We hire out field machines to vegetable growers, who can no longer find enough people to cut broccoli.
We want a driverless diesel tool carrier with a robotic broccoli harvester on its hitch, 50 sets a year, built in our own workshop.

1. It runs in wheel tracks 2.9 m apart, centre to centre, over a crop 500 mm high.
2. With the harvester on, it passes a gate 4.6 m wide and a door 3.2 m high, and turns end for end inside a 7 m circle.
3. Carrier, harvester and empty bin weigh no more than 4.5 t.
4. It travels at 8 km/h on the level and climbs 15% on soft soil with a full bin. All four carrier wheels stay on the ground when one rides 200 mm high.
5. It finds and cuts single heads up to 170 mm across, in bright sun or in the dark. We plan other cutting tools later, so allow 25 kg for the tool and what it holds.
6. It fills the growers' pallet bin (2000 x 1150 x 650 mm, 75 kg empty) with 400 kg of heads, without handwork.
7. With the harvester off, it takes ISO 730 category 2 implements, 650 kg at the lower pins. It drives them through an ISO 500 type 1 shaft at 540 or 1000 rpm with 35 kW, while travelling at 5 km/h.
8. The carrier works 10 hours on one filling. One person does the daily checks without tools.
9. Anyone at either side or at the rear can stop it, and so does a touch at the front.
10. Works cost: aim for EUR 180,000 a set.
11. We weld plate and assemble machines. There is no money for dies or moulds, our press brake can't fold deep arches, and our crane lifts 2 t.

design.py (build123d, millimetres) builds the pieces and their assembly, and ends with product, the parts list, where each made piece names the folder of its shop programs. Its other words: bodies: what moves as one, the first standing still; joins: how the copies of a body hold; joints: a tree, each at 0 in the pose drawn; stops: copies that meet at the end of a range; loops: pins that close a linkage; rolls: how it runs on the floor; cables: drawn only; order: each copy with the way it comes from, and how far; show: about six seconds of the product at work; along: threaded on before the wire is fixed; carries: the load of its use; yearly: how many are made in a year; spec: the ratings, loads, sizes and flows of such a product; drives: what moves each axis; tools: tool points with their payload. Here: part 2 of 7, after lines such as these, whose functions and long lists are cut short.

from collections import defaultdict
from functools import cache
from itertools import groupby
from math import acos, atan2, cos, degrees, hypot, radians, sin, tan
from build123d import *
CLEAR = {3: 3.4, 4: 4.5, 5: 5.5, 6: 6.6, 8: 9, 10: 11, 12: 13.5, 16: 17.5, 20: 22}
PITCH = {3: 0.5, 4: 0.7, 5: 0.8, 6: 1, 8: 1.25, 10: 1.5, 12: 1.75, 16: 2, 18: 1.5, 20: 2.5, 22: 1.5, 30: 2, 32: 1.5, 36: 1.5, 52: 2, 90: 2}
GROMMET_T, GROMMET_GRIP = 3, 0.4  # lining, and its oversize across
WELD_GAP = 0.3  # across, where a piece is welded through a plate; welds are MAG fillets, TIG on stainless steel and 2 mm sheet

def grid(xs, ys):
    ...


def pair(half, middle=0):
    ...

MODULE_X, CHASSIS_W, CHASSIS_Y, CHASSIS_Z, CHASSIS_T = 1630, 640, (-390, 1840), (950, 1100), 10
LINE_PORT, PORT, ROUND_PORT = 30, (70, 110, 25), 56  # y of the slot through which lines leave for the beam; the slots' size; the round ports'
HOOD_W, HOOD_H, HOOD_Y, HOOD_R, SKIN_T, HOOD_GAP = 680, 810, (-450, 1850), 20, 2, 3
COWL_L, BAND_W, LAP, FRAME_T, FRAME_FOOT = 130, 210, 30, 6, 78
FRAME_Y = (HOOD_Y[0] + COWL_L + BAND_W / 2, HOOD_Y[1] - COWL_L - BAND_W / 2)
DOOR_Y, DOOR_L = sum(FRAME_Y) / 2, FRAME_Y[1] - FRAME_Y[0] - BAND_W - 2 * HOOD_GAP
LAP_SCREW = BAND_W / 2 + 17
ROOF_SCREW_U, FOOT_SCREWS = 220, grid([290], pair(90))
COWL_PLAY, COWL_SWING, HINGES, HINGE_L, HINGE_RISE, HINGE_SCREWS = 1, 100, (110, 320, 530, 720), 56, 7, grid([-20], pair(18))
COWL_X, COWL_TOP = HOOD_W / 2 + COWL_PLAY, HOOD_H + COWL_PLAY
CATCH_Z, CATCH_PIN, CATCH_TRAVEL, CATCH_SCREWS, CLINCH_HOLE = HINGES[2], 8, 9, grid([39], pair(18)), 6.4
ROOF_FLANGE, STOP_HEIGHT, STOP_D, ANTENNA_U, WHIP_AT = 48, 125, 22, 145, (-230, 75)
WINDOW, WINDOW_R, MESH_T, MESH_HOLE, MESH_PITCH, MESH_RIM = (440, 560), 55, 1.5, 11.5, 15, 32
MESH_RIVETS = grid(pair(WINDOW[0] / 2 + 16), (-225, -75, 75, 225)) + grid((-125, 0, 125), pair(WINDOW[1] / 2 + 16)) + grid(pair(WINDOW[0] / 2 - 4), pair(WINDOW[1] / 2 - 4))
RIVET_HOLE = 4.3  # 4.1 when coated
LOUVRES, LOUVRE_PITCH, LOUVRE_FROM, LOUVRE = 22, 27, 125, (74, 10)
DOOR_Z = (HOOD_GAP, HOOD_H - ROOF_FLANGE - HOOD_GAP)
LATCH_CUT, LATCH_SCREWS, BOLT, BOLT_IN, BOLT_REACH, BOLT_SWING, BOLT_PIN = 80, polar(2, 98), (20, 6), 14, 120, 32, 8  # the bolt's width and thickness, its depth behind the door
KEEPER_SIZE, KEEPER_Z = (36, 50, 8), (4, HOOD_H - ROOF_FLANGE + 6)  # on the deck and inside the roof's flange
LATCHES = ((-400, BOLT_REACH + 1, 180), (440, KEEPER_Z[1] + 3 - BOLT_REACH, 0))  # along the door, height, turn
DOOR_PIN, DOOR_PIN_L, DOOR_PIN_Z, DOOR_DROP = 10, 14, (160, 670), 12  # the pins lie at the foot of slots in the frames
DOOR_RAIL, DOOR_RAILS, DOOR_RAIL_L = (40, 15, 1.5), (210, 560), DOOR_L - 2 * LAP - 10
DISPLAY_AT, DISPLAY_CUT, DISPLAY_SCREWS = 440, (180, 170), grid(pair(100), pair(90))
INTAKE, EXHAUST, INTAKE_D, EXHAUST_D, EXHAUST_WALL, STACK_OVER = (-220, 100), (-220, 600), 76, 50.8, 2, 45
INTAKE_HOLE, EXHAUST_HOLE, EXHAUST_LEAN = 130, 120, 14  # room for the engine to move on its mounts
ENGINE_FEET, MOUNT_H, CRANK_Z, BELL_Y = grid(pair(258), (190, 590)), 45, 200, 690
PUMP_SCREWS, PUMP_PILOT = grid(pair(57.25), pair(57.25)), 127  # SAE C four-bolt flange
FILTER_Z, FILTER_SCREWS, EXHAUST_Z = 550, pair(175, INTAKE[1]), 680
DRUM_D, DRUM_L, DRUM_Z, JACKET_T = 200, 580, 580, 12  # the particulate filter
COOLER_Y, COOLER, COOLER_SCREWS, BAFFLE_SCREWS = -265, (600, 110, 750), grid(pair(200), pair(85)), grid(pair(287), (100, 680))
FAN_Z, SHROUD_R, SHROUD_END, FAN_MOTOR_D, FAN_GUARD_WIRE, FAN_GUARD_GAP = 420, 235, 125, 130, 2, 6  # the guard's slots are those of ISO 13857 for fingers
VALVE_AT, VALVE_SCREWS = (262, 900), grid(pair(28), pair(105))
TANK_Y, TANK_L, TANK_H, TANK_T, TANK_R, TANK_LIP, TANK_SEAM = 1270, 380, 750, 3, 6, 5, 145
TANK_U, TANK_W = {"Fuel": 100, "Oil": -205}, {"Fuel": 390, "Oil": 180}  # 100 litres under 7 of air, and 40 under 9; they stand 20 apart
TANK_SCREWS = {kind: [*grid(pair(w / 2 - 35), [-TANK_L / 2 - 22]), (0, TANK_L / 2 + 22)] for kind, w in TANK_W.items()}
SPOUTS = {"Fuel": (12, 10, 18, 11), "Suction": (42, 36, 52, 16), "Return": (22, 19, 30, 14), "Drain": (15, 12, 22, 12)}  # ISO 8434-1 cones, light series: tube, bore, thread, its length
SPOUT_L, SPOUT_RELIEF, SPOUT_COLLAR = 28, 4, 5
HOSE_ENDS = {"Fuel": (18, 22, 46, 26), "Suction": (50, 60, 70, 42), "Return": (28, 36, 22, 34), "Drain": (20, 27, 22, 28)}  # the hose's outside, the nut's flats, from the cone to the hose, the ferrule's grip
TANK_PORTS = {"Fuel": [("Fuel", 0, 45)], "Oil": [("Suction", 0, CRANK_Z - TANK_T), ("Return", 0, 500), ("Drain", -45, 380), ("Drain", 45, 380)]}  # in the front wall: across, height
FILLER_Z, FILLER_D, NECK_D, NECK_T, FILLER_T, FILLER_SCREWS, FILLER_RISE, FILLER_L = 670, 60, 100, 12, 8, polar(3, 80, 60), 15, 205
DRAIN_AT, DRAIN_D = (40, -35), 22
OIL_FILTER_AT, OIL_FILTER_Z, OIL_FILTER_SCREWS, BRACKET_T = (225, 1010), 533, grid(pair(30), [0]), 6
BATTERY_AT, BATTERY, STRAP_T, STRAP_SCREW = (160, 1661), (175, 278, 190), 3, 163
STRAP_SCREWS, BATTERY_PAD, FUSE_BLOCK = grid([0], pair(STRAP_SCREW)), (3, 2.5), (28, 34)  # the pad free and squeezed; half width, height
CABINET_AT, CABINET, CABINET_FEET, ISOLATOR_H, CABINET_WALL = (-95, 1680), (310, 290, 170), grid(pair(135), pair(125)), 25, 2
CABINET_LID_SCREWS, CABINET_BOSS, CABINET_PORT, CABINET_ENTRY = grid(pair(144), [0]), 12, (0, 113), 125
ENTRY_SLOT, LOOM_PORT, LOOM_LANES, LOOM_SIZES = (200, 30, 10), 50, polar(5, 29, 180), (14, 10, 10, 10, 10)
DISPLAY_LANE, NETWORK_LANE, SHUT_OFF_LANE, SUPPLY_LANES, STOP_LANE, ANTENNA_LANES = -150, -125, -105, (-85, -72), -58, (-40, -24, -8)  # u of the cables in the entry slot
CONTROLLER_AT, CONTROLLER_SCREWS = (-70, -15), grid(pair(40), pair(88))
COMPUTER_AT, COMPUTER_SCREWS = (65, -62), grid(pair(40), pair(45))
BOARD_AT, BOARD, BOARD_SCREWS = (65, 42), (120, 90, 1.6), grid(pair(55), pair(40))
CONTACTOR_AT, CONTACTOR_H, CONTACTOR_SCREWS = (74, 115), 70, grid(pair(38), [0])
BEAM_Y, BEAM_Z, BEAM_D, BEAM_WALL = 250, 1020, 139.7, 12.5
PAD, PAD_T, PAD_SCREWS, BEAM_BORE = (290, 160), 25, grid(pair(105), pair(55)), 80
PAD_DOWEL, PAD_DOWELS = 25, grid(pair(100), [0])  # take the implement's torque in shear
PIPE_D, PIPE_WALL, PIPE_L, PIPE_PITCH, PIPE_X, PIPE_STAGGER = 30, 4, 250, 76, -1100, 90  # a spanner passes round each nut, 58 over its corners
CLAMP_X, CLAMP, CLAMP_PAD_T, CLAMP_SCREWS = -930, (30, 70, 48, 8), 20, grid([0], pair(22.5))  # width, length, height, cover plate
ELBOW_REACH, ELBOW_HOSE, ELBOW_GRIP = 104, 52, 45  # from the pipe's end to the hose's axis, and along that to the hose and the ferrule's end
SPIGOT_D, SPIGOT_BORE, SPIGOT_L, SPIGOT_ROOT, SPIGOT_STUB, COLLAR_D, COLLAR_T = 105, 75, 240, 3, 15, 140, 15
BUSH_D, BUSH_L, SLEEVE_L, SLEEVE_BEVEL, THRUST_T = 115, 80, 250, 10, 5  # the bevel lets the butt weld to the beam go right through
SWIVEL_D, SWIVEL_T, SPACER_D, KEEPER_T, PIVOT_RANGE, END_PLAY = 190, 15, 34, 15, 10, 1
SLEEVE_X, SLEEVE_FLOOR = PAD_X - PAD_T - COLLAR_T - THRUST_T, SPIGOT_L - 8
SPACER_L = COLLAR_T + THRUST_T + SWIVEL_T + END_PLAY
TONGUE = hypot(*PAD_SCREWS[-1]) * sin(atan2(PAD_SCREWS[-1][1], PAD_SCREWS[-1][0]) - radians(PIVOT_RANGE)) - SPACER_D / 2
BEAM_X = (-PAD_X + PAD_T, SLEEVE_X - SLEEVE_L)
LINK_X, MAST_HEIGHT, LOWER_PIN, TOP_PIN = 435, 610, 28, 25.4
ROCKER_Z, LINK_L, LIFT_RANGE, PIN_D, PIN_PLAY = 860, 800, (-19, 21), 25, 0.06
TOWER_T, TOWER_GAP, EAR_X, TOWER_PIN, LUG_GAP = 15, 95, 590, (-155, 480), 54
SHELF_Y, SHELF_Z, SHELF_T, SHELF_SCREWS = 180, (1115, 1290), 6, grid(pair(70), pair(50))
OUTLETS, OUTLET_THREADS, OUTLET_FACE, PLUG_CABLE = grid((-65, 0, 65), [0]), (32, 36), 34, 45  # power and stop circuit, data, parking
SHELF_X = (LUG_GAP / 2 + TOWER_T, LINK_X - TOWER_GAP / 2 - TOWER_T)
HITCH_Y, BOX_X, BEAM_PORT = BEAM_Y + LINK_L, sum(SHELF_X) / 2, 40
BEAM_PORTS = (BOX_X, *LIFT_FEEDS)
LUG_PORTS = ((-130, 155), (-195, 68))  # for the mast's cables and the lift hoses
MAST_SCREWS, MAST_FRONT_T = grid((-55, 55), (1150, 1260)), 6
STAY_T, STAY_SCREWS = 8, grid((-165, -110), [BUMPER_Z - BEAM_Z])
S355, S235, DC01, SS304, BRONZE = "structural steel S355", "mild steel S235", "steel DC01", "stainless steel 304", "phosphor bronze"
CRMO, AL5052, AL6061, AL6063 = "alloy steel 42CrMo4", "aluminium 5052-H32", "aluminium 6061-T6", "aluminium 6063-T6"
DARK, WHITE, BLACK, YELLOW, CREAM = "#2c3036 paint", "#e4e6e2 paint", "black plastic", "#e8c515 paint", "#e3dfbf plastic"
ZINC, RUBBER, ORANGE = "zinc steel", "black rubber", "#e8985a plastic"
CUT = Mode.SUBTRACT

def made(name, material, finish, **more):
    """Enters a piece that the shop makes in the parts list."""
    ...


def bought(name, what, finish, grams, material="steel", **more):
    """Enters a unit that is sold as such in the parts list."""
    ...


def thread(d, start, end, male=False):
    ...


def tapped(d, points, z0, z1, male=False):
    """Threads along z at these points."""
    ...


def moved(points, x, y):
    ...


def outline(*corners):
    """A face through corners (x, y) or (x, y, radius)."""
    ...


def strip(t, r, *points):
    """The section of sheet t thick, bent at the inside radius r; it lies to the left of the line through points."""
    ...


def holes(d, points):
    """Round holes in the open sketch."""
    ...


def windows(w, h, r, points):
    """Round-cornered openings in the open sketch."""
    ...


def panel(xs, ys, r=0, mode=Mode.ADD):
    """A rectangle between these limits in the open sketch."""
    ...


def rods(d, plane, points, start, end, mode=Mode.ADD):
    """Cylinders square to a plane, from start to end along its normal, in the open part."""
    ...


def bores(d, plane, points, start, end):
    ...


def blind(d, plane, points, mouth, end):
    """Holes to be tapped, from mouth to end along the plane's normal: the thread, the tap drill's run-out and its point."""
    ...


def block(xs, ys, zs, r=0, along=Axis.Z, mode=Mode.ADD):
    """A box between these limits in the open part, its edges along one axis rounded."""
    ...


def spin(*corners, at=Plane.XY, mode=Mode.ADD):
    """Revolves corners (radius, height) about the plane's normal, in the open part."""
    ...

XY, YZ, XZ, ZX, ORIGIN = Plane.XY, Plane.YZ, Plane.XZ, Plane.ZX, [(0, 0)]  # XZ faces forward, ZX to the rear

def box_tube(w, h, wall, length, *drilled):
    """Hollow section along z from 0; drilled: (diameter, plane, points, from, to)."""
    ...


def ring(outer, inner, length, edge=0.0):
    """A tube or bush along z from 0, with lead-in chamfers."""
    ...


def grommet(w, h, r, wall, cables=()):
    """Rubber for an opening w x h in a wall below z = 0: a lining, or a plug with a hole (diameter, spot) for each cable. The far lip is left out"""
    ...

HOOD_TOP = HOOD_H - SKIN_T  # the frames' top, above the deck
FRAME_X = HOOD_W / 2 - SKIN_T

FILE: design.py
def frame_half(stop=False, antennas=(), hinges=0):
    """One side of a dark hood frame; two are butt-welded on top, as one arch is too deep for the brake. hinges: the edge that carries them, +1 or -1."""
    with BuildPart() as part:
        with BuildSketch(XZ):
            add(strip(FRAME_T, HOOD_R - SKIN_T - FRAME_T, (FRAME_X - FRAME_FOOT, 0), (FRAME_X, 0), (FRAME_X, HOOD_TOP), (0, HOOD_TOP)))
        extrude(amount=BAND_W / 2 + LAP, both=True)
        bores(CLEAR[8], XY, FOOT_SCREWS, 0, FRAME_T)
        with BuildSketch(YZ.offset(FRAME_X)):  # each lap can take a door or a cowl
            with Locations(*grid(pair(LAP_SCREW), [z + DOOR_DROP / 2 for z in DOOR_PIN_Z])):
                SlotOverall(DOOR_PIN + DOOR_DROP + 0.5, DOOR_PIN + 0.5, rotation=90)
            with Locations(*grid(pair(LAP_SCREW), [CATCH_Z])):
                Circle(CATCH_PIN / 2 + 0.5)
        extrude(amount=-FRAME_T, mode=CUT)
        if hinges:
            bores(5, YZ, [(hinges * (BAND_W / 2 + x), z + y) for z in HINGES for x, y in HINGE_SCREWS], FRAME_X - FRAME_T, FRAME_X)
        bores(6, XY, grid([ROOF_SCREW_U], pair(LAP_SCREW)), HOOD_TOP - FRAME_T, HOOD_TOP)
        if stop:
            bores(STOP_D + 0.5, YZ, [(0, STOP_HEIGHT)], FRAME_X - FRAME_T, FRAME_X)
        if antennas:
            bores(STOP_D + 0.5, XY, antennas, HOOD_TOP - FRAME_T, HOOD_TOP)
    return part.part


@made("Inner frame", S235, DARK)
def make_inner_frame():
    return frame_half()


@made("Outer frame", S235, DARK)
def make_outer_frame():
    return frame_half(stop=True)


@made("Inner antenna frame", S235, DARK)
def make_inner_antenna_frame():
    return frame_half(antennas=[(ANTENNA_U, 0), (-WHIP_AT[0], -WHIP_AT[1])])


@made("Outer antenna frame", S235, DARK)
def make_outer_antenna_frame():
    return frame_half(stop=True, antennas=[(ANTENNA_U, 0)], hinges=1)


@made("Outer hinge frame", S235, DARK)
def make_outer_hinge_frame():
    return frame_half(stop=True, hinges=-1)


@made("Left hinge frame", S235, DARK)
def make_left_hinge_frame():
    return frame_half(hinges=1)


@made("Right hinge frame", S235, DARK)
def make_right_hinge_frame():
    return frame_half(hinges=-1)


def cowl_half(side, louvred):
    """Half the rim of a cowl, from behind its face at y = 0 to the lap on the frame."""
    with BuildPart() as part:
        with BuildSketch(XZ):
            add(strip(SKIN_T, HOOD_R - SKIN_T, (COWL_X, HOOD_GAP), (COWL_X, COWL_TOP), (0, COWL_TOP)))
        extrude(amount=SKIN_T - COWL_L)
        edge, wall = COWL_L - SKIN_T, (COWL_X - SKIN_T, COWL_X)  # on the hinges' side, a leaf covers the catch's holes
        bores(CATCH_PIN + 1, YZ, [(edge + BAND_W / 2 - LAP_SCREW, CATCH_Z)], *wall)
        bores(CLINCH_HOLE, YZ, [(edge - x, CATCH_Z + y) for x, y in CATCH_SCREWS], *wall)
        if louvred:
            with BuildSketch(YZ.offset(wall[0])):
                with Locations(*grid([48], [LOUVRE_FROM + k * LOUVRE_PITCH for k in range(LOUVRES)])):
                    SlotOverall(*LOUVRE, rotation=40)
            extrude(amount=SKIN_T, mode=CUT)
        if side < 0:
            mirror(about=YZ, mode=Mode.REPLACE)
    return part.part


@made("Front cowl left", DC01, WHITE)
def make_front_cowl_left():
    return cowl_half(1, True)


@made("Front cowl right", DC01, WHITE)
def make_front_cowl_right():
    return cowl_half(-1, True)


@made("Rear cowl right", DC01, WHITE)
def make_rear_cowl_right():
    return cowl_half(1, False)


@made("Rear cowl left", DC01, WHITE)
def make_rear_cowl_left():
    return cowl_half(-1, False)


COWL_FACE = ((-COWL_X, HOOD_GAP), (COWL_X, HOOD_GAP), (COWL_X, COWL_TOP, HOOD_R), (-COWL_X, COWL_TOP, HOOD_R))


@made("Front face", DC01, WHITE)
def make_front_face():
    with BuildPart() as part:
        with BuildSketch():
            add(outline(*COWL_FACE))
            windows(*WINDOW, WINDOW_R, [(0, HOOD_H / 2)])
            holes(RIVET_HOLE, moved(MESH_RIVETS, 0, HOOD_H / 2))
        extrude(amount=SKIN_T / 2, both=True)
    return part.part


@made("Rear face", DC01, WHITE)
def make_rear_face():
    with BuildPart() as part:
        with BuildSketch():
            add(outline(*COWL_FACE))
        extrude(amount=SKIN_T / 2, both=True)
    return part.part


@made("Display face", DC01, WHITE)
def make_display_face():
    with BuildPart() as part:
        with BuildSketch():
            add(outline(*COWL_FACE))
            windows(*DISPLAY_CUT, 8, [(0, DISPLAY_AT)])
            holes(CLEAR[5], moved(DISPLAY_SCREWS, 0, DISPLAY_AT))
        extrude(amount=SKIN_T / 2, both=True)
    return part.part


MESH_ROW = MESH_PITCH * sin(radians(60))
MESH_COUNT = (int(WINDOW[0] / MESH_PITCH) - 1, int(WINDOW[1] / MESH_ROW) - 1)
MESH_FIRST = (-(MESH_COUNT[0] - 0.5) * MESH_PITCH / 2, -(MESH_COUNT[1] - 1) * MESH_ROW / 2)
MESH_SIZE = (WINDOW[0] + 2 * MESH_RIM, WINDOW[1] + 2 * MESH_RIM)


@made("Mesh", DC01, WHITE)
def make_mesh():
    spots = [(MESH_FIRST[0] + (i + j % 2 / 2) * MESH_PITCH, MESH_FIRST[1] + j * MESH_ROW) for i in range(MESH_COUNT[0]) for j in range(MESH_COUNT[1])]
    rim = Wire.make_rect(*MESH_SIZE)
    rounds = [Wire.make_circle(d / 2, Plane((x, y, 0), z_dir=(0, 0, -1))) for d, points in ((MESH_HOLE, spots), (RIVET_HOLE, MESH_RIVETS)) for x, y in points]
    with BuildPart() as part:
        extrude(Face(rim, rounds), MESH_T, dir=(0, 0, 1), clean=False)
    return part.part


ROOF_SCREWS = grid(pair(ROOF_SCREW_U), pair(DOOR_Y - FRAME_Y[0] - LAP_SCREW))


@made("Roof", DC01, WHITE)
def make_roof():
    low = HOOD_H - ROOF_FLANGE
    with BuildPart() as part:
        with BuildSketch(XZ):
            add(strip(SKIN_T, HOOD_R - SKIN_T, (HOOD_W / 2, low), (HOOD_W / 2, HOOD_H), (-HOOD_W / 2, HOOD_H), (-HOOD_W / 2, low)))
        extrude(amount=DOOR_L / 2, both=True)
        bores(CLEAR[6], XY, ROOF_SCREWS, HOOD_TOP, HOOD_H)
        bores(INTAKE_HOLE, XY, moved([INTAKE], 0, -DOOR_Y), HOOD_TOP, HOOD_H)
        bores(EXHAUST_HOLE, XY, moved([EXHAUST], EXHAUST_LEAN, -DOOR_Y), HOOD_TOP, HOOD_H)
    return part.part


DOOR_SCREWS = grid(pair(DOOR_Y - FRAME_Y[0] - LAP_SCREW), DOOR_PIN_Z)
LATCH_HOLES = [spot for x, z, _ in LATCHES for spot in moved(LATCH_SCREWS, x, z)]


@made("Door", AL5052, WHITE)
def make_door():
    with BuildPart() as part:  # 9 kg with rails and latches, so that one person lifts it off
        with BuildSketch():
            panel(pair(DOOR_L / 2), DOOR_Z, 4)
            windows(LATCH_CUT, LATCH_CUT, 6, [latch[:2] for latch in LATCHES])
            holes(CLEAR[5], LATCH_HOLES + DOOR_SCREWS)
        extrude(amount=SKIN_T / 2, both=True)
    return part.part


@made("Door rail", AL6063, "aluminium")
def make_door_rail():
    return box_tube(*DOOR_RAIL, DOOR_RAIL_L)


@made("Door pin", SS304, "stainless steel")
def make_door_pin():
    r = DOOR_PIN / 2
    with BuildPart() as part:
        spin((0, -DOOR_PIN_L), (r - 2, -DOOR_PIN_L), (r, 4 - DOOR_PIN_L), (r, 0), (0, 0))
        blind(5, XY, ORIGIN, 0, -8)
    return part.part


@made("Latch keeper", S235, DARK)
def make_latch_keeper():
    deep, wide, t = KEEPER_SIZE
    with BuildPart() as part:
        with BuildSketch():
            panel((-deep, 0), pair(wide / 2), 3)
            panel(pair(BOLT[1] / 2 + 1, -BOLT_IN - 0.5), (-BOLT[0] / 2 - 2, wide), 1, CUT)
        extrude(amount=t / 2, both=True)
    return part.part


LATCH = "recessed paddle latch 112 x 104, stainless, with spring-loaded swinging bolt"
BOLT_Z = pair(BOLT[1] / 2, -SKIN_T - BOLT_IN)  # the bolt's faces


def bolt_outline(play=0):
    half = BOLT[0] / 2 + play
    return outline((-half, -half, half), (half, -half, half), (half, BOLT_REACH, 3), (-half, BOLT_REACH, 3))


@bought("Door latch", LATCH, "#77797b paint", 260, "stainless steel", threads=tapped(5, LATCH_SCREWS, 0, 6.5))
def make_door_latch():
    half, floor = LATCH_CUT / 2 - 0.5, BOLT_Z[0] - 2
    with BuildPart() as part:
        block(pair(56), pair(52), (0, 7), 8)
        block(pair(half), (2 - half, half), (floor, 0), 6)
        block(pair(35), pair(35), (BOLT_Z[1] + 2, 7), 5, mode=CUT)
        block(pair(27), (-8, 36), (1, 5), 3)  # paddle
        with BuildSketch(XY.offset(BOLT_Z[0] - 0.1)):
            for k in range(3):
                add(Rot(0, 0, BOLT_SWING * k / 2) * bolt_outline(0.1))
            holes(BOLT_PIN, ORIGIN)
        extrude(amount=BOLT[1] + 0.2, mode=CUT)
        bores(5, XY, LATCH_SCREWS, 0, 6.5)
    return part.part


@bought("Latch bolt", LATCH, "stainless steel", 100, "stainless steel")
def make_latch_bolt():
    with BuildPart() as part:
        with BuildSketch(XY.offset(BOLT_Z[0])):
            add(bolt_outline())
            holes(BOLT_PIN + 0.1, ORIGIN)
        extrude(amount=BOLT[1])
    return part.part


# Hinges are drawn about their pin, x toward the cowl and y outward
HINGE = "steel hinge 56 with one weld-on leaf and a stop at 100 degrees"
KNUCKLE, FRAME_FACE = 6, FRAME_X - COWL_X - HINGE_RISE


@bought("Hinge base", HINGE, "#d4d6d4 paint", 70)
def make_hinge_base():
    with BuildPart() as part:
        block((-28, -0.5), (FRAME_FACE, -KNUCKLE - 0.2), pair(HINGE_L / 2), 3, Axis.Y)
        for k in (1, -1):
            ends = sorted((k * (HINGE_L / 4 + 0.1), k * HINGE_L / 2))
            rods(2 * KNUCKLE, XY, ORIGIN, *ends)
            block((-KNUCKLE, -0.5), (FRAME_FACE, 0), ends)
        rods(KNUCKLE, XY, ORIGIN, -HINGE_L / 2, HINGE_L / 2)
        bores(CLEAR[5], XZ, HINGE_SCREWS, 0, -FRAME_FACE)
    return part.part


@bought("Hinge leaf", HINGE, "#d4d6d4 paint", 70)
def make_hinge_leaf():
    with BuildPart() as part:
        block((KNUCKLE + 0.5, 44), (-HINGE_RISE, 3 - HINGE_RISE), pair(HINGE_L / 2), 3, Axis.Y)
        block((0, 10), (-HINGE_RISE, 3 - HINGE_RISE), pair(HINGE_L / 4))
        rods(2 * KNUCKLE, XY, ORIGIN, -HINGE_L / 4, HINGE_L / 4)
        with BuildSketch():  # the stop, which comes to lie on the base
            add(Rot(0, 0, -COWL_SWING) * outline((0, 0), (-12, -2), (-12, -KNUCKLE - 0.2), (-KNUCKLE, -KNUCKLE - 0.2)))
        extrude(amount=8, both=True)
        bores(KNUCKLE + 0.1, XY, ORIGIN, -HINGE_L, HINGE_L)
    return part.part


CATCH = "spring-loaded plunger latch, pin 8, on a screw-down plate"
CATCH_X = LAP_SCREW - BAND_W / 2  # from the cowl's edge


@bought("Cowl catch", CATCH, "#d4d6d4 paint", 60, "zinc")
def make_cowl_catch():
    with BuildPart() as part:
        block((4, 46), pair(HINGE_L / 2), (0, 3), 3)
        rods(20, XY, [(CATCH_X, 0)], 0, 18)
        bores(CATCH_PIN + 0.1, XY, [(CATCH_X, 0)], 0, 18)
        bores(14, XY, [(CATCH_X, 0)], 3, 6 + CATCH_TRAVEL)
        bores(CLEAR[5], XY, CATCH_SCREWS, 0, 3)
    return part.part


@bought("Catch plunger", CATCH, "stainless steel", 25, "stainless steel")
def make_catch_plunger():
    r, tip = CATCH_PIN / 2, 1 - CATCH_TRAVEL
    with BuildPart() as part:
        spin((0, tip), (r - 1, tip), (r, tip + 1), (r, 3), (6.5, 3), (6.5, 6), (r, 6), (r, 20), (10, 22), (10, 27, 2), (0, 27), at=XY.shift_origin((CATCH_X, 0, 0)))
    return part.part


@bought("Stop button", "emergency stop button, 22 mm, two NC contacts, 12 V 4 A, IP67", "#c8221c plastic", 70, "PC", threads=tapped(22, ORIGIN, 0, -20, male=True))
def make_stop_button():
    with BuildPart() as part:
        spin((0, -20), (STOP_D / 2, -20), (STOP_D / 2, 0), (16, 0), (16, 12), (12, 12), (12, 22), (20, 24), (20, 34, 5), (0, 37))
    return part.part


@bought("Stop collar", "emergency stop legend ring 60", "#f0cf1a plastic", 8, "PC")
def make_stop_collar():
    return ring(60, STOP_D + 0.5, 2)


@bought("Panel nut", "panel nut M22 x 1.5", BLACK, 6, "PA6", threads=tapped(22, ORIGIN, 0, 7))
def make_panel_nut():
    with BuildPart() as part:
        with BuildSketch():
            RegularPolygon(15, 6, major_radius=False)
            holes(STOP_D, ORIGIN)
        extrude(amount=7)
    return part.part


@bought("Antenna", "screw-mount 4G and radio antenna", BLACK, 90, "ASA", threads=tapped(22, ORIGIN, 0, -16, male=True))
def make_antenna():
    with BuildPart() as part:
        spin((0, -16), (STOP_D / 2, -16), (STOP_D / 2, 0), (19, 0), (19, 8), (16, 12), (14, 78, 5), (0, 78))
    return part.part


@bought("Whip antenna", "screw-mount whip antenna for the remote control", BLACK, 60, threads=tapped(22, ORIGIN, 0, -16, male=True))
def make_whip_antenna():
    with BuildPart() as part:
        spin((0, -16), (STOP_D / 2, -16), (STOP_D / 2, 0), (16, 0), (16, 6), (5, 22), (4, 50), (1.5, 54), (1.5, 190), (0, 190))
    return part.part


@bought("Display", "7 inch CAN touch display with start and reset buttons, 12 V 8 W, IP66", "#25282c plastic", 1100, "aluminium", threads=tapped(5, DISPLAY_SCREWS, 0, -10))
def make_display():
    with BuildPart() as part:
        block(pair(110), pair(100), (-12, 0), 8)
        block(pair(85), pair(80), (-45, -12), 8)
        block(pair(88), (-38, 83), (0, 6), 6)
        block(pair(72), (-24, 69), (5, 6), mode=CUT)
        rods(24, XY, grid(pair(42), [-62]), 0, 12)
        bores(5, XY, DISPLAY_SCREWS, -10, 0)
    return part.part


# ---------------------------------------------------------------- Engine bay; heights count from the deck

ENGINE_THREADS = ([thread(12, (x, BELL_Y, CRANK_Z + z), (x, BELL_Y - 24, CRANK_Z + z)) for x, z in PUMP_SCREWS] + tapped(8, grid([INTAKE[0]], FILTER_SCREWS), FILTER_Z, FILTER_Z - 16)
                  + [thread(8, (EXHAUST[0] - 36, EXHAUST[1], EXHAUST_Z + 25), (EXHAUST[0] - EXHAUST_D / 2, EXHAUST[1], EXHAUST_Z + 25))])


@bought("Engine", "four-cylinder Stage V diesel engine 3.3 L, 55 kW, with particulate filter, energise-to-run fuel shut-off valve, 12 V starter and 90 A alternator, SAE 4 housing", "#3f4f66 paint", 315000, "cast iron", threads=ENGINE_THREADS)
def make_engine():
    with BuildPart() as part:
        with BuildSketch(XZ):  # sump, crankcase, head and rocker cover
            add(outline((-150, 75, 15), (150, 75, 15), (165, 250, 30), (115, 310), (115, 520, 10), (85, 530), (80, 590, 25), (-80, 590, 25), (-85, 530), (-115, 520, 10), (-115, 310), (-165, 250, 30)))
        extrude(amount=-BELL_Y + 90)
        block(pair(125), (200, 560), (10, 80), 30)
        spin((0, BELL_Y - 100), (190, BELL_Y - 100), (190, BELL_Y - 20), (150, BELL_Y), (PUMP_PILOT / 2, BELL_Y), (PUMP_PILOT / 2, BELL_Y - 14), (0, BELL_Y - 14), at=ZX.shift_origin((0, 0, CRANK_Z)))  # flywheel housing
        for x, y in ENGINE_FEET:
            block(sorted((x * 0.5, x * 1.14)), pair(42, y), (MOUNT_H, MOUNT_H + 12), 10)
            block(sorted((x * 0.5, x * 0.78)), pair(8, y), (MOUNT_H, 170))
        rods(150, XZ, [(0, CRANK_Z), (0, 420)], 0, 45)  # crank and water pump pulleys
        rods(130, XZ, [(170, 400)], -130, 45)  # alternator
        rods(100, XZ, [(195, 240)], -600, -380)  # starter
        rods(95, YZ, [(260, 290)], -260, -100)  # oil filter
        rods(70, XZ, [(135, 490)], -520, -140)  # manifold
        rods(140, XZ, [(205, 505)], -420, -280)  # turbocharger
        rods(DRUM_D, YZ, [(EXHAUST[1], DRUM_Z)], *pair(DRUM_L / 2))  # particulate filter
        rods(72, XY, [EXHAUST], EXHAUST_Z - 60, EXHAUST_Z + 45)
        block((INTAKE[0] - 40, -100), pair(190, INTAKE[1]), (FILTER_Z - 35, FILTER_Z), 10)
        bores(EXHAUST_D + 0.2, XY, [EXHAUST], EXHAUST_Z, EXHAUST_Z + 45)
        bores(8, YZ, [(EXHAUST[1], EXHAUST_Z + 25)], EXHAUST[0] - 40, EXHAUST[0])
        bores(CLEAR[10], XY, ENGINE_FEET, MOUNT_H, MOUNT_H + 12)
        bores(12, XZ, moved(PUMP_SCREWS, 0, CRANK_Z), -BELL_Y, 24 - BELL_Y)
        bores(8, XY, grid([INTAKE[0]], FILTER_SCREWS), FILTER_Z - 16, FILTER_Z)
    return part.part


@bought("Exhaust jacket", "laced insulating jacket 12 thick for the engine's particulate filter, glass mat in stainless mesh, 650 C inside and 90 C outside", "stainless steel", 1400, "fabric")
def make_exhaust_jacket():
    with BuildPart() as part:
        rods(DRUM_D + 2 * JACKET_T, YZ, ORIGIN, *pair(DRUM_L / 2 + JACKET_T))
        bores(DRUM_D, YZ, ORIGIN, *pair(DRUM_L / 2))
        block(pair(120), (-DRUM_D, 5), (-DRUM_D, 15), mode=CUT)  # round the cylinder head
        block((0, 175), (-DRUM_D, -75), (-DRUM_D, -50), mode=CUT)  # and the manifold
        bores(76, XY, [(EXHAUST[0], 0)], 0, DRUM_D)
    return part.part


def buffer(d, height, stud, low, high):
    with BuildPart() as part:
        spin((0, -low), (stud / 2, -low), (stud / 2, 0), (d / 2, 0), (d / 2, 3), (d / 2 - 3, height / 2), (d / 2, height - 3), (d / 2, height), (stud / 2, height), (stud / 2, height + high), (0, height + high))
    return part.part


@bought("Engine mount", "rubber buffer 70 x 45 with two M10 studs", RUBBER, 350, "steel and rubber", threads=tapped(10, ORIGIN, 0, -12, True) + tapped(10, ORIGIN, MOUNT_H, MOUNT_H + 28, True))
def make_engine_mount():
    return buffer(70, MOUNT_H, 10, 12, 28)


@bought("Isolator", "rubber buffer 30 x 25 with two M8 studs", RUBBER, 40, "steel and rubber", threads=tapped(8, ORIGIN, 0, -10, True) + tapped(8, ORIGIN, ISOLATOR_H, ISOLATOR_H + 12, True))
def make_isolator():
    return buffer(30, ISOLATOR_H, 8, 10, 12)


def pump_set(*sections):
    """Pumps (length, width) in line along z, on an SAE C flange."""
    with BuildPart() as part:
        block(pair(74), pair(74), (0, 20), 14)
        rods(PUMP_PILOT - 0.06, XY, ORIGIN, -12, 0)
        rods(120, XY, ORIGIN, 20, 70)
        z = 70
        for length, width in sections:
            block(pair(width / 2), pair(85), (z, z + length - 8), 18)
            block(pair(25), (83, 128), (z + 10, z + length - 18), 5)
            rods(96, XY, ORIGIN, z, z + length)
            z += length
        bores(CLEAR[12] - 0.5, XY, PUMP_SCREWS, 0, 20)
    return part.part


@bought("Travel pumps", "tandem axial piston pump 2 x 28 cm3, 350 bar, 12 V proportional, with load-sensing pump 18 cm3 and common inlet", "#1c1d20 paint", 42000, "cast iron")
def make_travel_pumps():
    return pump_set((105, 88), (105, 88), (70, 80))


@bought("PTO pumps", "axial piston pump 53 cm3, 350 bar, 12 V proportional, with load-sensing pump 18 cm3 and common inlet", "#1c1d20 paint", 40000, "cast iron")
def make_pto_pumps():
    return pump_set((190, 88), (70, 80))


@bought("Cooler", "radiator and oil cooler pack 70 kW with oil bypass valve, shroud, hydraulic fan and finger guard", "#8d9094 paint", 42000, "aluminium",
        threads=[thread(6, (u, -COOLER[1] / 2, z), (u, 14 - COOLER[1] / 2, z)) for u, z in BAFFLE_SCREWS])
def make_cooler():
    (w, l, h), fan = COOLER, ZX.shift_origin((0, 0, FAN_Z))
    with BuildPart() as part:
        block(pair(w / 2), pair(l / 2), (30, h), 12, Axis.Y)
        for u in pair(COOLER_SCREWS[-1][0]):
            block(pair(25, u), pair(102), (0, 8), 6)
            block(pair(25, u), pair(50), (0, 35))
        spin((SHROUD_R, 55), (SHROUD_R + 10, 55), (SHROUD_R + 10, SHROUD_END), (SHROUD_R, SHROUD_END), at=fan)
        rods(FAN_MOTOR_D, fan, ORIGIN, 55, 150)
        add([Pos(0, 90, FAN_Z) * Rot(0, k * 360 / 7, 0) * Rot(25, 0, 0) * Solid.make_box(170, 4, 90, Plane((55, -2, -45))) for k in range(7)])
        with BuildSketch(fan.offset(SHROUD_END)):  # the guard: rings on four spokes
            for r in range(SHROUD_R - FAN_GUARD_GAP, FAN_MOTOR_D // 2, -FAN_GUARD_GAP - FAN_GUARD_WIRE):
                Circle(r)
                Circle(r - FAN_GUARD_WIRE, mode=CUT)
            for turn in pair(45):
                Rectangle(2 * SHROUD_R + 10, 3 * FAN_GUARD_WIRE, rotation=turn)
        extrude(amount=-FAN_GUARD_WIRE)
        rods(36, XZ, [(0, h - 40)], 0, 125)  # the filler stands out ahead of the frame, under the cowl
        spin((0, h - 62), (20, h - 62), (20, h + 10), (28, h + 10), (28, h + 25, 4), (0, h + 25), at=XY.shift_origin((0, -125, 0)))
        bores(CLEAR[8], XY, COOLER_SCREWS, 0, 8)
        bores(6, XZ, BAFFLE_SCREWS, l / 2 - 14, l / 2)
    return part.part


@made("Baffle", DC01, DARK)
def make_baffle():
    side, top = FRAME_X - FRAME_T - 1, HOOD_TOP - FRAME_T - 1
    with BuildPart() as part:  # shuts the gap round the cooler; the hot air leaves down through the wells in deck and floor, 0.25 m2
        with BuildSketch():
            add(outline((-side, 9, 12), (side, 9, 12), (side, top, 12), (-side, top, 12)))
            panel(pair(COOLER[0] / 2 - 25), (45, COOLER[2] - 15), 10, CUT)
            holes(CLEAR[6], BAFFLE_SCREWS)
        extrude(amount=SKIN_T / 2, both=True)
    return part.part


@bought("Air filter", "dry air filter 8 inch with bracket and intake stack", BLACK, 3800, "PP")
def make_air_filter():
    with BuildPart() as part:
        block(pair(35), pair(190), (0, 6), 8)
        block(pair(30), pair(120), (0, 30))
        rods(190, XZ, [(0, 110)], -155, 155)
        rods(INTAKE_D, XY, ORIGIN, 150, HOOD_H - FILTER_Z + STACK_OVER)
        bores(INTAKE_D - 6, XY, ORIGIN, 120, HOOD_H)
        bores(CLEAR[8], XY, grid([0], pair(FILTER_SCREWS[1] - INTAKE[1])), 0, 6)
    return part.part


@bought("Intake boot", "bellows grommet for a pipe of 76 in a hole of 130, 20 of travel each way", RUBBER, 90, "rubber EPDM")
def make_intake_boot():
    hole, pipe, wall = (INTAKE_HOLE + GROMMET_GRIP) / 2, (INTAKE_D - GROMMET_GRIP) / 2, 2
    with BuildPart() as part:  # the lip under the roof is left out
        spin((hole, -SKIN_T), (hole, 0), (hole + 8, 0), (hole + 8, GROMMET_T), (hole - 1, GROMMET_T), (hole - 3, 26, 7), (pipe + 9, 26, 7), (pipe + 9, -10, 3), (pipe + 3, -10), (pipe + 3, 5), (pipe, 5),
             (pipe, -10 - wall), (pipe + 9 + wall, -10 - wall, 5), (pipe + 9 + wall, 26 - wall, 5), (hole - 3 - wall, 26 - wall, 5), (hole - 3, -SKIN_T))
    return part.part


PRECLEANER = "intake pre-cleaner 7 inch with dust bowl and band clamp"


@bought("Precleaner bowl", PRECLEANER, "#b59a78 plastic", 500, "PC")
def make_precleaner_bowl():
    with BuildPart() as part:
        spin((INTAKE_D / 2, -35), (INTAKE_D / 2 + 5, -35), (INTAKE_D / 2 + 5, 0), (88, 0, 6), (90, 75), (86, 75), (84, 5), (INTAKE_D / 2 - 3, 5), (INTAKE_D / 2 - 3, 0), (INTAKE_D / 2, 0))
    return part.part


@bought("Precleaner lid", PRECLEANER, "#26272a paint", 400)
def make_precleaner_lid():
    with BuildPart() as part:
        spin((0, 75), (90, 75), (90, 68), (94, 68), (94, 100, 14), (6, 111), (6, 116), (14, 118), (14, 125, 3), (0, 125))
    return part.part

TAIL_PIPE = (80, 70, 100, 80)  # rise, bend, radius, outlet


@made("Tail pipe", SS304, "#3b3734 paint")
def make_tail_pipe():
    rise, bend, radius, outlet = TAIL_PIPE
    with BuildPart() as part:
        with BuildLine(YZ):
            stack = Line((0, 0), (0, rise))
            turn = JernArc(stack @ 1, stack % 1, radius, -bend)
            Line(turn @ 1, turn @ 1 + turn % 1 * outlet)
        with BuildSketch():
            Circle(EXHAUST_D / 2)
            Circle(EXHAUST_D / 2 - EXHAUST_WALL, mode=CUT)
        sweep()
    return part.part


@bought("Valve block", "load-sensing proportional valve block, four sections, with priority outlet for the fan and normally open unloading valve, 12 V, CAN, 210 bar", "#55595e paint", 14000, "cast iron")
def make_valve_block():
    with BuildPart() as part:
        block(pair(42), pair(120), (0, 10), 6)
        for y in (-66, -22, 22, 66):
            block(pair(42), pair(21, y), (10, 120), 4)
            rods(34, XY, [(0, y)], 120, 175)
        bores(CLEAR[8], XY, VALVE_SCREWS, 0, 10)
    return part.part


def tank_wall(kind, front):
    """Half the wall of a tank, with one short leg to clear the brake's ram. Every seam of a tank is welded and leak-tested from outside."""
    side, wall = TANK_W[kind] / 2, (TANK_L / 2 - TANK_T, TANK_L / 2)
    with BuildPart() as part:
        with BuildSketch():
            add(strip(TANK_T, TANK_R, (-side, TANK_SEAM), (-side, -TANK_L / 2), (side, -TANK_L / 2), (side, -TANK_SEAM)))
        extrude(amount=TANK_H)
        if front:
            for spout, *spot in TANK_PORTS[kind]:
                bores(SPOUTS[spout][2] + WELD_GAP, XZ, [spot], *wall)
            if kind == "Fuel":
                bores(FILLER_D, XZ, [(0, FILLER_Z)], *wall)
    return part.part


def tank_base(kind):
    side, end = TANK_W[kind] / 2 + TANK_LIP, TANK_L / 2 + TANK_LIP
    with BuildPart() as part:
        with BuildSketch():
            panel(pair(side), (-end - 32, end), 8)
            panel(pair(28), (0, end + 32), 8)
            holes(CLEAR[10], TANK_SCREWS[kind])
            holes(DRAIN_D, [DRAIN_AT])
        extrude(amount=TANK_T / 2, both=True)
    return part.part


def tank_lid(kind):
    with BuildPart() as part:
        with BuildSketch():
            RectangleRounded(TANK_W[kind] + 2 * TANK_LIP, TANK_L + 2 * TANK_LIP, 10)
            holes(FILLER_D, ORIGIN)
        extrude(amount=TANK_T / 2, both=True)
    return part.part


@made("Fuel tank front", S235, DARK)
def make_fuel_tank_front():
    return tank_wall("Fuel", True)


@made("Fuel tank back", S235, DARK)
def make_fuel_tank_back():
    return tank_wall("Fuel", False)


@made("Fuel tank base", S235, DARK)
def make_fuel_tank_base():
    return tank_base("Fuel")


@made("Fuel tank lid", S235, DARK)
def make_fuel_tank_lid():
    return tank_lid("Fuel")


@made("Oil tank front", S235, DARK)
def make_oil_tank_front():
    return tank_wall("Oil", True)


@made("Oil tank back", S235, DARK)
def make_oil_tank_back():
    return tank_wall("Oil", False)


@made("Oil tank base", S235, DARK)
def make_oil_tank_base():
    return tank_base("Oil")


@made("Oil tank lid", S235, DARK)
def make_oil_tank_lid():
    return tank_lid("Oil")


@made("Tank neck", S235, DARK)
def make_tank_neck():
    with BuildPart() as part:  # welded on, so that no screw hole opens into the tank
        with BuildSketch():
            Circle(NECK_D / 2)
            holes(FILLER_D, ORIGIN)
            holes(5, FILLER_SCREWS)
        extrude(amount=NECK_T / 2, both=True)
    return part.part


def spout(kind):
    """A nipple to weld on, with a 24 degree cone and a thread for the swivel nut of a hose end or cock."""
    tube, bore, d, length = SPOUTS[kind]
    r, neck, root, flare = d / 2, d / 2 - 0.75 * PITCH[d], SPOUT_L - length, 1.65 if tube > 30 else 1.15
    cone = SPOUT_L - flare / tan(radians(12))
    with BuildPart() as part:
        spin((bore / 2, -TANK_T), (r, -TANK_T), (r, 0), (r + SPOUT_COLLAR, 0), (r + SPOUT_COLLAR, SPOUT_COLLAR), (r, SPOUT_COLLAR), (r, root - SPOUT_RELIEF), (neck, root - SPOUT_RELIEF), (neck, root), (r, root),
             (r, SPOUT_L - 1), (r - 1, SPOUT_L), (tube / 2 + flare, SPOUT_L), (tube / 2, cone), (tube / 2, cone - 2), (bore / 2, cone - 2))
    return part.part


@made("Fuel spout", S235, DARK)
def make_fuel_spout():
    return spout("Fuel")


@made("Suction spout", S235, DARK)
def make_suction_spout():
    return spout("Suction")


@made("Return spout", S235, DARK)
def make_return_spout():
    return spout("Return")


@made("Drain spout", S235, DARK)
def make_drain_spout():
    return spout("Drain")


def swivel_nut(kind):
    """The thread of the nut that draws a hose end on to its spout."""
    _, _, d, length = SPOUTS[kind]
    return tapped(d, ORIGIN, 0, 2 - length)


def hose_end(kind, lever=0):
    """A swivel nut and a ferrule swaged on the hose, from the spout's face; with a lever, a ball cock lies between them."""
    (tube, bore, d, length), (hose, flats, floor, grip) = SPOUTS[kind], HOSE_ENDS[kind]
    with BuildPart() as part:
        with BuildSketch(XY.offset(2 - length)):
            RegularPolygon(flats / 2, 6, major_radius=False)
        extrude(amount=length + 6)
        rods(tube + 3, XY, ORIGIN, 0, floor)
        rods(hose + 7, XY, ORIGIN, floor - 6, floor + grip)
        if lever:
            r, middle = 0.6 * flats, floor / 2 + 1
            spin((0, 12), (r, 12, 4), (r, floor - 10, 4), (0, floor - 10))
            rods(10, ZX, [(middle, 0)], 0, r + 10)
            block(pair(8), (r + 8, r + 12), (middle - 8, middle + lever), 6, Axis.Y)
        bores(d, XY, ORIGIN, -length, 0)
        bores(bore, XY, ORIGIN, 0, floor)
        bores(hose, XY, ORIGIN, floor, floor + grip)
    return part.part


@bought("Fuel cock", "ball cock for diesel with swivel nut M18 x 1.5 and swaged end for hose of bore 10", ZINC, 190, threads=swivel_nut("Fuel"))
def make_fuel_cock():
    return hose_end("Fuel", 45)


@bought("Suction cock", "ball cock DN40, lockable open, with swivel nut M52 x 2 and swaged end for hose of bore 38", ZINC, 1400, threads=swivel_nut("Suction"))
def make_suction_cock():
    return hose_end("Suction", 90)


@bought("Return hose end", "swaged hose end DKOL M30 x 2 for hose of bore 19", ZINC, 220, threads=swivel_nut("Return"))
def make_return_hose_end():
    return hose_end("Return")


@bought("Drain hose end", "swaged hose end DKOL M22 x 1.5 for hose of bore 13", ZINC, 110, threads=swivel_nut("Drain"))
def make_drain_hose_end():
    return hose_end("Drain")


@bought("Drain plug", "weld-on boss with sealed drain plug G1/2", "steel", 110)
def make_drain_plug():
    with BuildPart() as part:
        with BuildSketch():
            RegularPolygon(11, 6, major_radius=False)
        extrude(amount=22)
        rods(DRAIN_D + 12, XY, ORIGIN, 0, 14)
    return part.part


FILLER_OUT = 50


@bought("Fuel filler", "flanged diesel filler elbow with O-ring, sealed cap and return port", "aluminium", 750, "aluminium")
def make_fuel_filler():
    mouth = Plane((0, 0, FILLER_OUT), z_dir=(1, 0, 0))
    with BuildPart() as part:
        rods(NECK_D - 4, XY, ORIGIN, 0, FILLER_T)
        rods(56, XY, ORIGIN, 0, FILLER_OUT + 30)
        spin((0, 0), (26, 0), (26, FILLER_L - 25), (34, FILLER_L - 25), (34, FILLER_L, 5), (0, FILLER_L), at=mouth)
        bores(48, XY, ORIGIN, 0, FILLER_OUT + 26)
        bores(46, mouth, ORIGIN, 0, FILLER_L - 7)
        bores(CLEAR[5], XY, FILLER_SCREWS, 0, FILLER_T)
    return part.part


def vent(d):
    with BuildPart() as part:
        spin((0, 0), (NECK_D / 2 - 2, 0), (NECK_D / 2 - 2, FILLER_T), (20, FILLER_T), (20, 14), (d / 2, 14), (d / 2, 32, 5), (0, 32))
        bores(CLEAR[5], XY, FILLER_SCREWS, 0, FILLER_T)
    return part.part


@bought("Breather", "flanged tank breather 3 um with O-ring and level switch", "aluminium", 250, "aluminium")
def make_breather():
    return vent(64)


@bought("Fuel vent", "flanged two-way diesel tank vent with O-ring, dust filter and roll-over valve", "aluminium", 220, "aluminium")
def make_fuel_vent():
    return vent(52)


@made("Filter bracket", S235, DARK)
def make_filter_bracket():
    with BuildPart() as part:
        with BuildSketch():
            add(outline((-50, -20, 10), (50, -20, 10), (50, TANK_Y - TANK_L / 2 - OIL_FILTER_AT[1]), (-50, TANK_Y - TANK_L / 2 - OIL_FILTER_AT[1])))
            holes(CLEAR[8], OIL_FILTER_SCREWS)
        extrude(amount=BRACKET_T / 2, both=True)
    return part.part


@bought("Return filter", "spin-on hydraulic return filter 10 um, 100 L/min, with a coupling to fill the tank through it", "aluminium", 1600, "aluminium", threads=tapped(8, OIL_FILTER_SCREWS, 0, -16))
def make_return_filter():
    with BuildPart() as part:
        block(pair(52), pair(45), (-60, 0), 8)
        spin((0, -230), (48, -230, 12), (48, -64), (40, -64), (40, -60), (0, -60))
        rods(28, YZ, [(0, -30)], 0, 85)
        bores(8, XY, OIL_FILTER_SCREWS, -16, 0)
    return part.part


BATTERY_POLES = grid([55], pair(110))


@bought("Battery", "lead-acid starter battery 12 V 74 Ah, size L3", BLACK, 18000, "PP")
def make_battery():
    with BuildPart() as part:
        block(pair(BATTERY[0] / 2), pair(BATTERY[1] / 2), (0, BATTERY[2]), 6, Axis.X)
        rods(18, XY, BATTERY_POLES, BATTERY[2], BATTERY[2] + 18)
    return part.part


@bought("Fuse block", "covered battery terminal clamp with main switch and fuses: 300 A starter and alternator, 40 A controls, 3 A stop board", "#c8221c plastic", 380, "PA6")
def make_fuse_block():
    half, height = FUSE_BLOCK
    with BuildPart() as part:
        block(pair(half), pair(half), (0, height), 6)
        block((-22, -14), pair(16), (height, height + 14), 3)
        bores(18, XY, ORIGIN, 0, 18)
    return part.part


@bought("Battery pad", "self-adhesive rubber strip 40 x 3", RUBBER, 40, "rubber EPDM")
def make_battery_pad():
    with BuildPart() as part:
        block(pair(20), pair(BATTERY[1] / 2 - 12), (0, BATTERY_PAD[0]))
    return part.part


@made("Battery tray", S235, DARK)
def make_battery_tray():
    with BuildPart() as part:
        with BuildSketch():
            RectangleRounded(BATTERY[0] + 20, BATTERY[1] + 24, 8)
            RectangleRounded(40, 2 * STRAP_SCREW + 28, 6)
            Rectangle(BATTERY[0] + 0.4, BATTERY[1] + 0.4, mode=CUT)  # the case's sizes are its largest
            holes(CLEAR[8], STRAP_SCREWS)
        extrude(amount=CHASSIS_T / 2, both=True)
    return part.part


@made("Battery strap", S235, DARK)
def make_battery_strap():
    end, side, top = STRAP_SCREW + 14, BATTERY[1] / 2 + 1.5, BATTERY[2] + BATTERY_PAD[1] - CHASSIS_T
    with BuildPart() as part:
        with BuildSketch(YZ):
            add(strip(STRAP_T, STRAP_T, (-end, 0), (-side, 0), (-side, top), (side, top), (side, 0), (end, 0)))
        extrude(amount=20, both=True)
        bores(CLEAR[8], XY, STRAP_SCREWS, 0, STRAP_T)
    return part.part


ENCLOSURE = "sealed sheet-steel enclosure 310 x 290 x 170, IP66, with mounting bosses and cable entry"
CONTROLLER_HOLES, COMPUTER_HOLES, BOARD_HOLES = moved(CONTROLLER_SCREWS, *CONTROLLER_AT), moved(COMPUTER_SCREWS, *COMPUTER_AT), moved(BOARD_SCREWS, *BOARD_AT)
CONTACTOR_HOLES = moved(CONTACTOR_SCREWS, *CONTACTOR_AT)
CABINET_THREADS = tapped(5, CONTROLLER_HOLES + COMPUTER_HOLES + CONTACTOR_HOLES, CABINET_BOSS, 2) + tapped(3, BOARD_HOLES, CABINET_BOSS, 2) + tapped(5, CABINET_LID_SCREWS, CABINET[2], CABINET[2] - 12)


@bought("Cabinet", ENCLOSURE, "#c4c7c4 paint", 4800, threads=CABINET_THREADS)
def make_cabinet():
    w, l, h = CABINET
    with BuildPart() as part:
        block(pair(w / 2), pair(l / 2), (0, h), 6)
        block(pair(w / 2 - CABINET_WALL), pair(l / 2 - CABINET_WALL), (CABINET_WALL, h), 4, mode=CUT)
        rods(20, XY, CABINET_LID_SCREWS, h - 15, h)
        rods(11, XY, CONTROLLER_HOLES + COMPUTER_HOLES + CONTACTOR_HOLES, 0, CABINET_BOSS)
        rods(6.5, XY, BOARD_HOLES, 0, CABINET_BOSS)
        bores(5, XY, CONTROLLER_HOLES + COMPUTER_HOLES + CONTACTOR_HOLES, 2, CABINET_BOSS)
        bores(3, XY, BOARD_HOLES, 2, CABINET_BOSS)
        bores(5, XY, CABINET_LID_SCREWS, h - 12, h)
        bores(CLEAR[8], XY, CABINET_FEET, 0, CABINET_WALL)
        bores(LOOM_PORT, XY, [CABINET_PORT], 0, CABINET_WALL)
        block(pair(ENTRY_SLOT[0] / 2), (-l / 2, CABINET_WALL - l / 2), pair(ENTRY_SLOT[1] / 2, CABINET_ENTRY), ENTRY_SLOT[2], Axis.Y, CUT)
    return part.part


@bought("Cabinet lid", "lid with foam gasket for the enclosure 310 x 290", "#c4c7c4 paint", 1400)
def make_cabinet_lid():
    with BuildPart() as part:
        block(pair(CABINET[0] / 2), pair(CABINET[1] / 2), (0, CABINET_WALL), 6)
        bores(CLEAR[5], XY, CABINET_LID_SCREWS, 0, CABINET_WALL)
    return part.part


@bought("Loom grommet", "split grommet 50 for five cables, with strain relief", RUBBER, 15, "rubber EPDM")
def make_loom_grommet():
    return grommet(LOOM_PORT, LOOM_PORT, LOOM_PORT / 2, 4, list(zip(LOOM_SIZES, LOOM_LANES)))


def entry_plate(*more):
    """Pierced for the supply, the fuel shut-off, the stop buttons and these further cables (diameter, u)."""
    return grommet(*ENTRY_SLOT, 6, [(d, (u - CABINET_AT[0], 0)) for d, u in (*grid([6], (*SUPPLY_LANES, SHUT_OFF_LANE)), (5, STOP_LANE), *more)])


@bought("Left entry plate", "membrane cable entry plate 200 x 30 with strain relief, nine cables", RUBBER, 60, "rubber EPDM")
def make_left_entry_plate():
    return entry_plate((8, DISPLAY_LANE), (7, NETWORK_LANE), *grid([5], ANTENNA_LANES))


@bought("Right entry plate", "membrane cable entry plate 200 x 30 with strain relief, four cables", RUBBER, 60, "rubber EPDM")
def make_right_entry_plate():
    return entry_plate()


def finned_box(screws, height):
    """An electronics case with a foot at each end and cooling ribs."""
    x, y = screws[-1]
    with BuildPart() as part:
        block(pair(x + 14), pair(y + 7), (0, 4), 4)
        block(pair(x + 14), pair(y - 9), (0, height), 5)
        for k in range(-3, 4):
            block(pair(3, k * x / 3.2), pair(y - 9), (height - 6, height), mode=CUT)
        bores(CLEAR[5], XY, screws, 0, 4)
    return part.part


@bought("Vehicle controller", "mobile safety controller 12 V, 4 CAN, 24 valve outputs of 3 A on a supply pin of their own, two pulsed safety outputs", "aluminium", 1300, "aluminium")
def make_vehicle_controller():
    return finned_box(CONTROLLER_SCREWS, 48)


@bought("Navigation computer", "fanless computer 12 V 30 W with RTK modem, CAN and Ethernet", "#2a2c30 paint", 900, "aluminium")
def make_navigation_computer():
    return finned_box(COMPUTER_SCREWS, 60)


@bought("Contactor pair", "two safety contactors in series, 12 V DC, 40 A, coils 0.3 A, with mirror contacts", "#8a8d90 plastic", 520, "PA6")
def make_contactor_pair():
    with BuildPart() as part:
        block(pair(CONTACTOR_SCREWS[-1][0] + 7), pair(22), (0, 4), 4)
        for x in pair(16):
            block(pair(15, x), pair(22), (0, CONTACTOR_H), 3)
        bores(CLEAR[5], XY, CONTACTOR_SCREWS, 0, 4)
    return part.part


@made("Stop board", "FR4", "green")
def make_stop_board():
    with BuildPart() as part:
        with BuildSketch():
            Rectangle(*BOARD[:2])
            holes(3.2, BOARD_SCREWS)
        extrude(amount=BOARD[2])
    return part.part


# ---------------------------------------------------------------- Beam and module pivot

BEAM_HOLE = BEAM_D + WELD_GAP


@made("Beam tube", S355, DARK)
def make_beam_tube():
    with BuildPart() as part:
        add(ring(BEAM_D, BEAM_D - 2 * BEAM_WALL, BEAM_X[1] - BEAM_X[0]))
        bores(BEAM_PORT, YZ, grid([0], [x - BEAM_X[0] for x in BEAM_PORTS]), -BEAM_D, 0)
    return part.part


@bought("Beam grommet", "edge grommet 40", RUBBER, 8, "rubber EPDM")
def make_beam_grommet():
    return grommet(BEAM_PORT, BEAM_PORT, BEAM_PORT / 2, BEAM_WALL + 4)


@made("PTO pipe", S235, ZINC)
def make_pto_pipe():
    return ring(PIPE_D, PIPE_D - 2 * PIPE_WALL, PIPE_L)


@bought("Pipe clamp", "heavy pipe clamp DIN 3015-2 for 30, with cover plate", BLACK, 170, "PP")
def make_pipe_clamp():
    width, length, height, cover = CLAMP
    with BuildPart() as part:
        block(pair(width / 2), pair(length / 2), (0, height + cover), 4)
        bores(PIPE_D, YZ, [(0, height / 2)], -width, width)
        bores(CLEAR[10], XY, CLAMP_SCREWS, 0, height + cover)
    return part.part


@made("Clamp pad", S355, DARK)
def make_clamp_pad():
    with BuildPart() as part:
        with BuildSketch():
            RectangleRounded(CLAMP[0] + 10, PIPE_PITCH + CLAMP[1] + 10, 8)
            holes(10, [spot for z in pair(PIPE_PITCH / 2) for spot in moved(CLAMP_SCREWS, 0, z)])
        extrude(amount=CLAMP_PAD_T / 2, both=True)
    return part.part


@bought("Pipe elbow", "cutting-ring union 30S, ISO 8434-1, 420 bar, with a swaged 90 degree end for hose of bore 19", ZINC, 1150)
def make_pipe_elbow():
    bend, mouth = 40, Plane((0, 0, ELBOW_REACH), z_dir=(1, 0, 0))
    with BuildPart() as part:
        with BuildLine(XZ):
            FilletPolyline((0, 0), (0, ELBOW_REACH), (ELBOW_HOSE, ELBOW_REACH), radius=bend)
        with BuildSketch():
            Circle(14)
            holes(19, ORIGIN)
        sweep()
        for flats, z, length in ((50, -24, 29), (46, 10, 14), (50, 29, 29)):  # the pipe's nut, the union and the hose end's nut
            with BuildSketch(XY.offset(z)):
                RegularPolygon(flats / 2, 6, major_radius=False)
                holes(PIPE_D - 4, ORIGIN)
            extrude(amount=length)
        spin((13, 0), (20, 0), (20, 40), (13, 40))
        spin((13, ELBOW_HOSE - 6), (PIPE_D / 2 + 4, ELBOW_HOSE - 6), (PIPE_D / 2 + 4, ELBOW_HOSE + ELBOW_GRIP), (PIPE_D / 2, ELBOW_HOSE + ELBOW_GRIP), (PIPE_D / 2, ELBOW_HOSE), (13, ELBOW_HOSE), at=mouth)
        bores(PIPE_D, XY, ORIGIN, -24, 0)
    return part.part


@made("Beam flange", S355, DARK)
def make_beam_flange():
    with BuildPart() as part:
        with BuildSketch():
            RectangleRounded(*PAD, 15)
            holes(SPIGOT_D + WELD_GAP, ORIGIN)
            holes(CLEAR[20], PAD_SCREWS)
            holes(PAD_DOWEL, PAD_DOWELS)
        extrude(amount=PAD_T / 2, both=True)
    return part.part


@made("Pivot spigot", S355, "steel")
def make_pivot_spigot():
    r, bore, end = SPIGOT_D / 2 - 0.04, SPIGOT_BORE / 2, COLLAR_T + SPIGOT_L
    with BuildPart() as part:  # fillets of 8 go round the collar in front of the flange, and round the stub in its recess behind
        spin((bore, -SPIGOT_STUB), (SPIGOT_D / 2, -SPIGOT_STUB), (SPIGOT_D / 2, 0), (COLLAR_D / 2, 0), (COLLAR_D / 2, COLLAR_T), (r, COLLAR_T, SPIGOT_ROOT), (r, end - 3), (r - 1.5, end), (bore, end))
    return part.part


@made("Pivot sleeve", S355, DARK)
def make_pivot_sleeve():
    r, seat, floor = BEAM_D / 2, BUSH_D / 2, SLEEVE_FLOOR
    with BuildPart() as part:
        spin((seat + 1, 0), (r, 0), (r, SLEEVE_L - SLEEVE_BEVEL), (r - SLEEVE_BEVEL, SLEEVE_L), (seat - 4, SLEEVE_L), (seat - 4, floor), (seat, floor), (seat, 1))
        bores(6, YZ, [(0, floor / 2)], 0, r)
    return part.part


@made("Pivot bush", BRONZE, "bronze")
def make_pivot_bush():
    return ring(BUSH_D + 0.09, SPIGOT_D + 0.25, BUSH_L, 1)  # the bore closes by 0.09 as it is pressed in


@made("Thrust washer", BRONZE, "bronze")
def make_thrust_washer():
    bore = SPIGOT_D / 2 + 0.25
    with BuildPart() as part:  # the chamfer clears the spigot's root
        spin((bore + SPIGOT_ROOT, 0), (COLLAR_D / 2, 0), (COLLAR_D / 2, THRUST_T), (bore, THRUST_T), (bore, SPIGOT_ROOT))
    return part.part


@made("Swivel flange", S355, DARK)
def make_swivel_flange():
    with BuildPart() as part:
        with BuildSketch():
            Circle(SWIVEL_D / 2)
            RectangleRounded(PAD[0] - 10, 2 * TONGUE, 6)
            holes(BEAM_D + WELD_GAP, ORIGIN)
        extrude(amount=SWIVEL_T / 2, both=True)
    return part.part


@made("Keeper spacer", S355, ZINC)
def make_keeper_spacer():
    return ring(SPACER_D, 20.5, SPACER_L, 0.5)


@made("Keeper", S355, DARK)
def make_keeper():
    with BuildPart() as part:
        with BuildSketch():
            panel((45, PAD[0] / 2), pair(PAD[1] / 2), 15)
            holes(BEAM_D + 20, ORIGIN)
            holes(CLEAR[20], PAD_SCREWS[2:])
        extrude(amount=KEEPER_T / 2, both=True)
    return part.part


# ---------------------------------------------------------------- Hitch

ROCKER_PIN = (0, ROCKER_Z - BEAM_Z)
TOP_LINK_PIN = (0, ROCKER_Z + MAST_HEIGHT - BEAM_Z)


@made("Tower", S355, DARK)
def make_tower():
    with BuildPart() as part:
        with BuildSketch():
            add(outline((-45, -205, 38), (45, -205, 38), (105, -30, 60), (95, 75, 50), (-20, 130, 40), (-105, 545, 30), (-185, 545, 30), (-290, 20, 30), (-120, -70, 30)))
            add(outline((-232, 50, 14), (-110, 50, 14), (-88, 130, 14), (-152, 450, 10)), mode=CUT)
            holes(BEAM_HOLE, ORIGIN)
            holes(PIN_D, [ROCKER_PIN, TOWER_PIN])
        extrude(amount=TOWER_T / 2, both=True)
    return part.part


@made("Ear", S355, DARK)
def make_ear():
    with BuildPart() as part:
        with BuildSketch():
            add(outline((-45, -205, 38), (45, -205, 38), (105, -30, 60), (85, 100, 60), (-70, 100, 40), (-195, 15, 15), (-195, -42, 15), (-95, -65, 30)))
            holes(BEAM_HOLE, ORIGIN)
            holes(PIN_D, [ROCKER_PIN])
            holes(12, STAY_SCREWS)
        extrude(amount=TOWER_T / 2, both=True)
    return part.part


@made("Mast lug", S355, DARK)
def make_mast_lug():
    with BuildPart() as part:
        with BuildSketch():
            add(outline((98, -98, 80), (98, 90, 60), (48, 200, 60), (48, 498, 42), (-45, 498, 42), (-130, 280, 30), (-335, 280, 15), (-335, 100, 15), (-95, -98, 60)))
            holes(BEAM_HOLE, ORIGIN)
            holes(TOP_PIN + 0.3, [TOP_LINK_PIN])
            holes(12, moved(MAST_SCREWS, -BEAM_Y, -BEAM_Z))
            holes(ROUND_PORT, LUG_PORTS)
        extrude(amount=TOWER_T / 2, both=True)
    return part.part


@made("Box plate", S235, DARK)
def make_box_plate():
    with BuildPart() as part:
        with BuildSketch():
            Rectangle(SHELF_X[1] - SHELF_X[0], SHELF_Z[1] - SHELF_Z[0])
            holes(CLEAR[6], SHELF_SCREWS)
            holes(OUTLET_THREADS[0] + 10, OUTLETS)
        extrude(amount=SHELF_T / 2, both=True)
    return part.part


JUNCTION, STOP_BOX, STOP_BOX_SCREWS = (210, 160, 100), 68, grid(pair(27), [0])
JUNCTION_TOP = Plane((0, JUNCTION[1] / 2, JUNCTION[2] / 2), (1, 0, 0), (0, 1, 0))
JUNCTION_THREADS = tapped(6, SHELF_SCREWS, 0, 12) + tapped(OUTLET_THREADS[0], OUTLETS, 0, 15) + [thread(5, *(JUNCTION_TOP.from_local_coords((x, y, z)) for z in (0, -10))) for x, y in STOP_BOX_SCREWS]
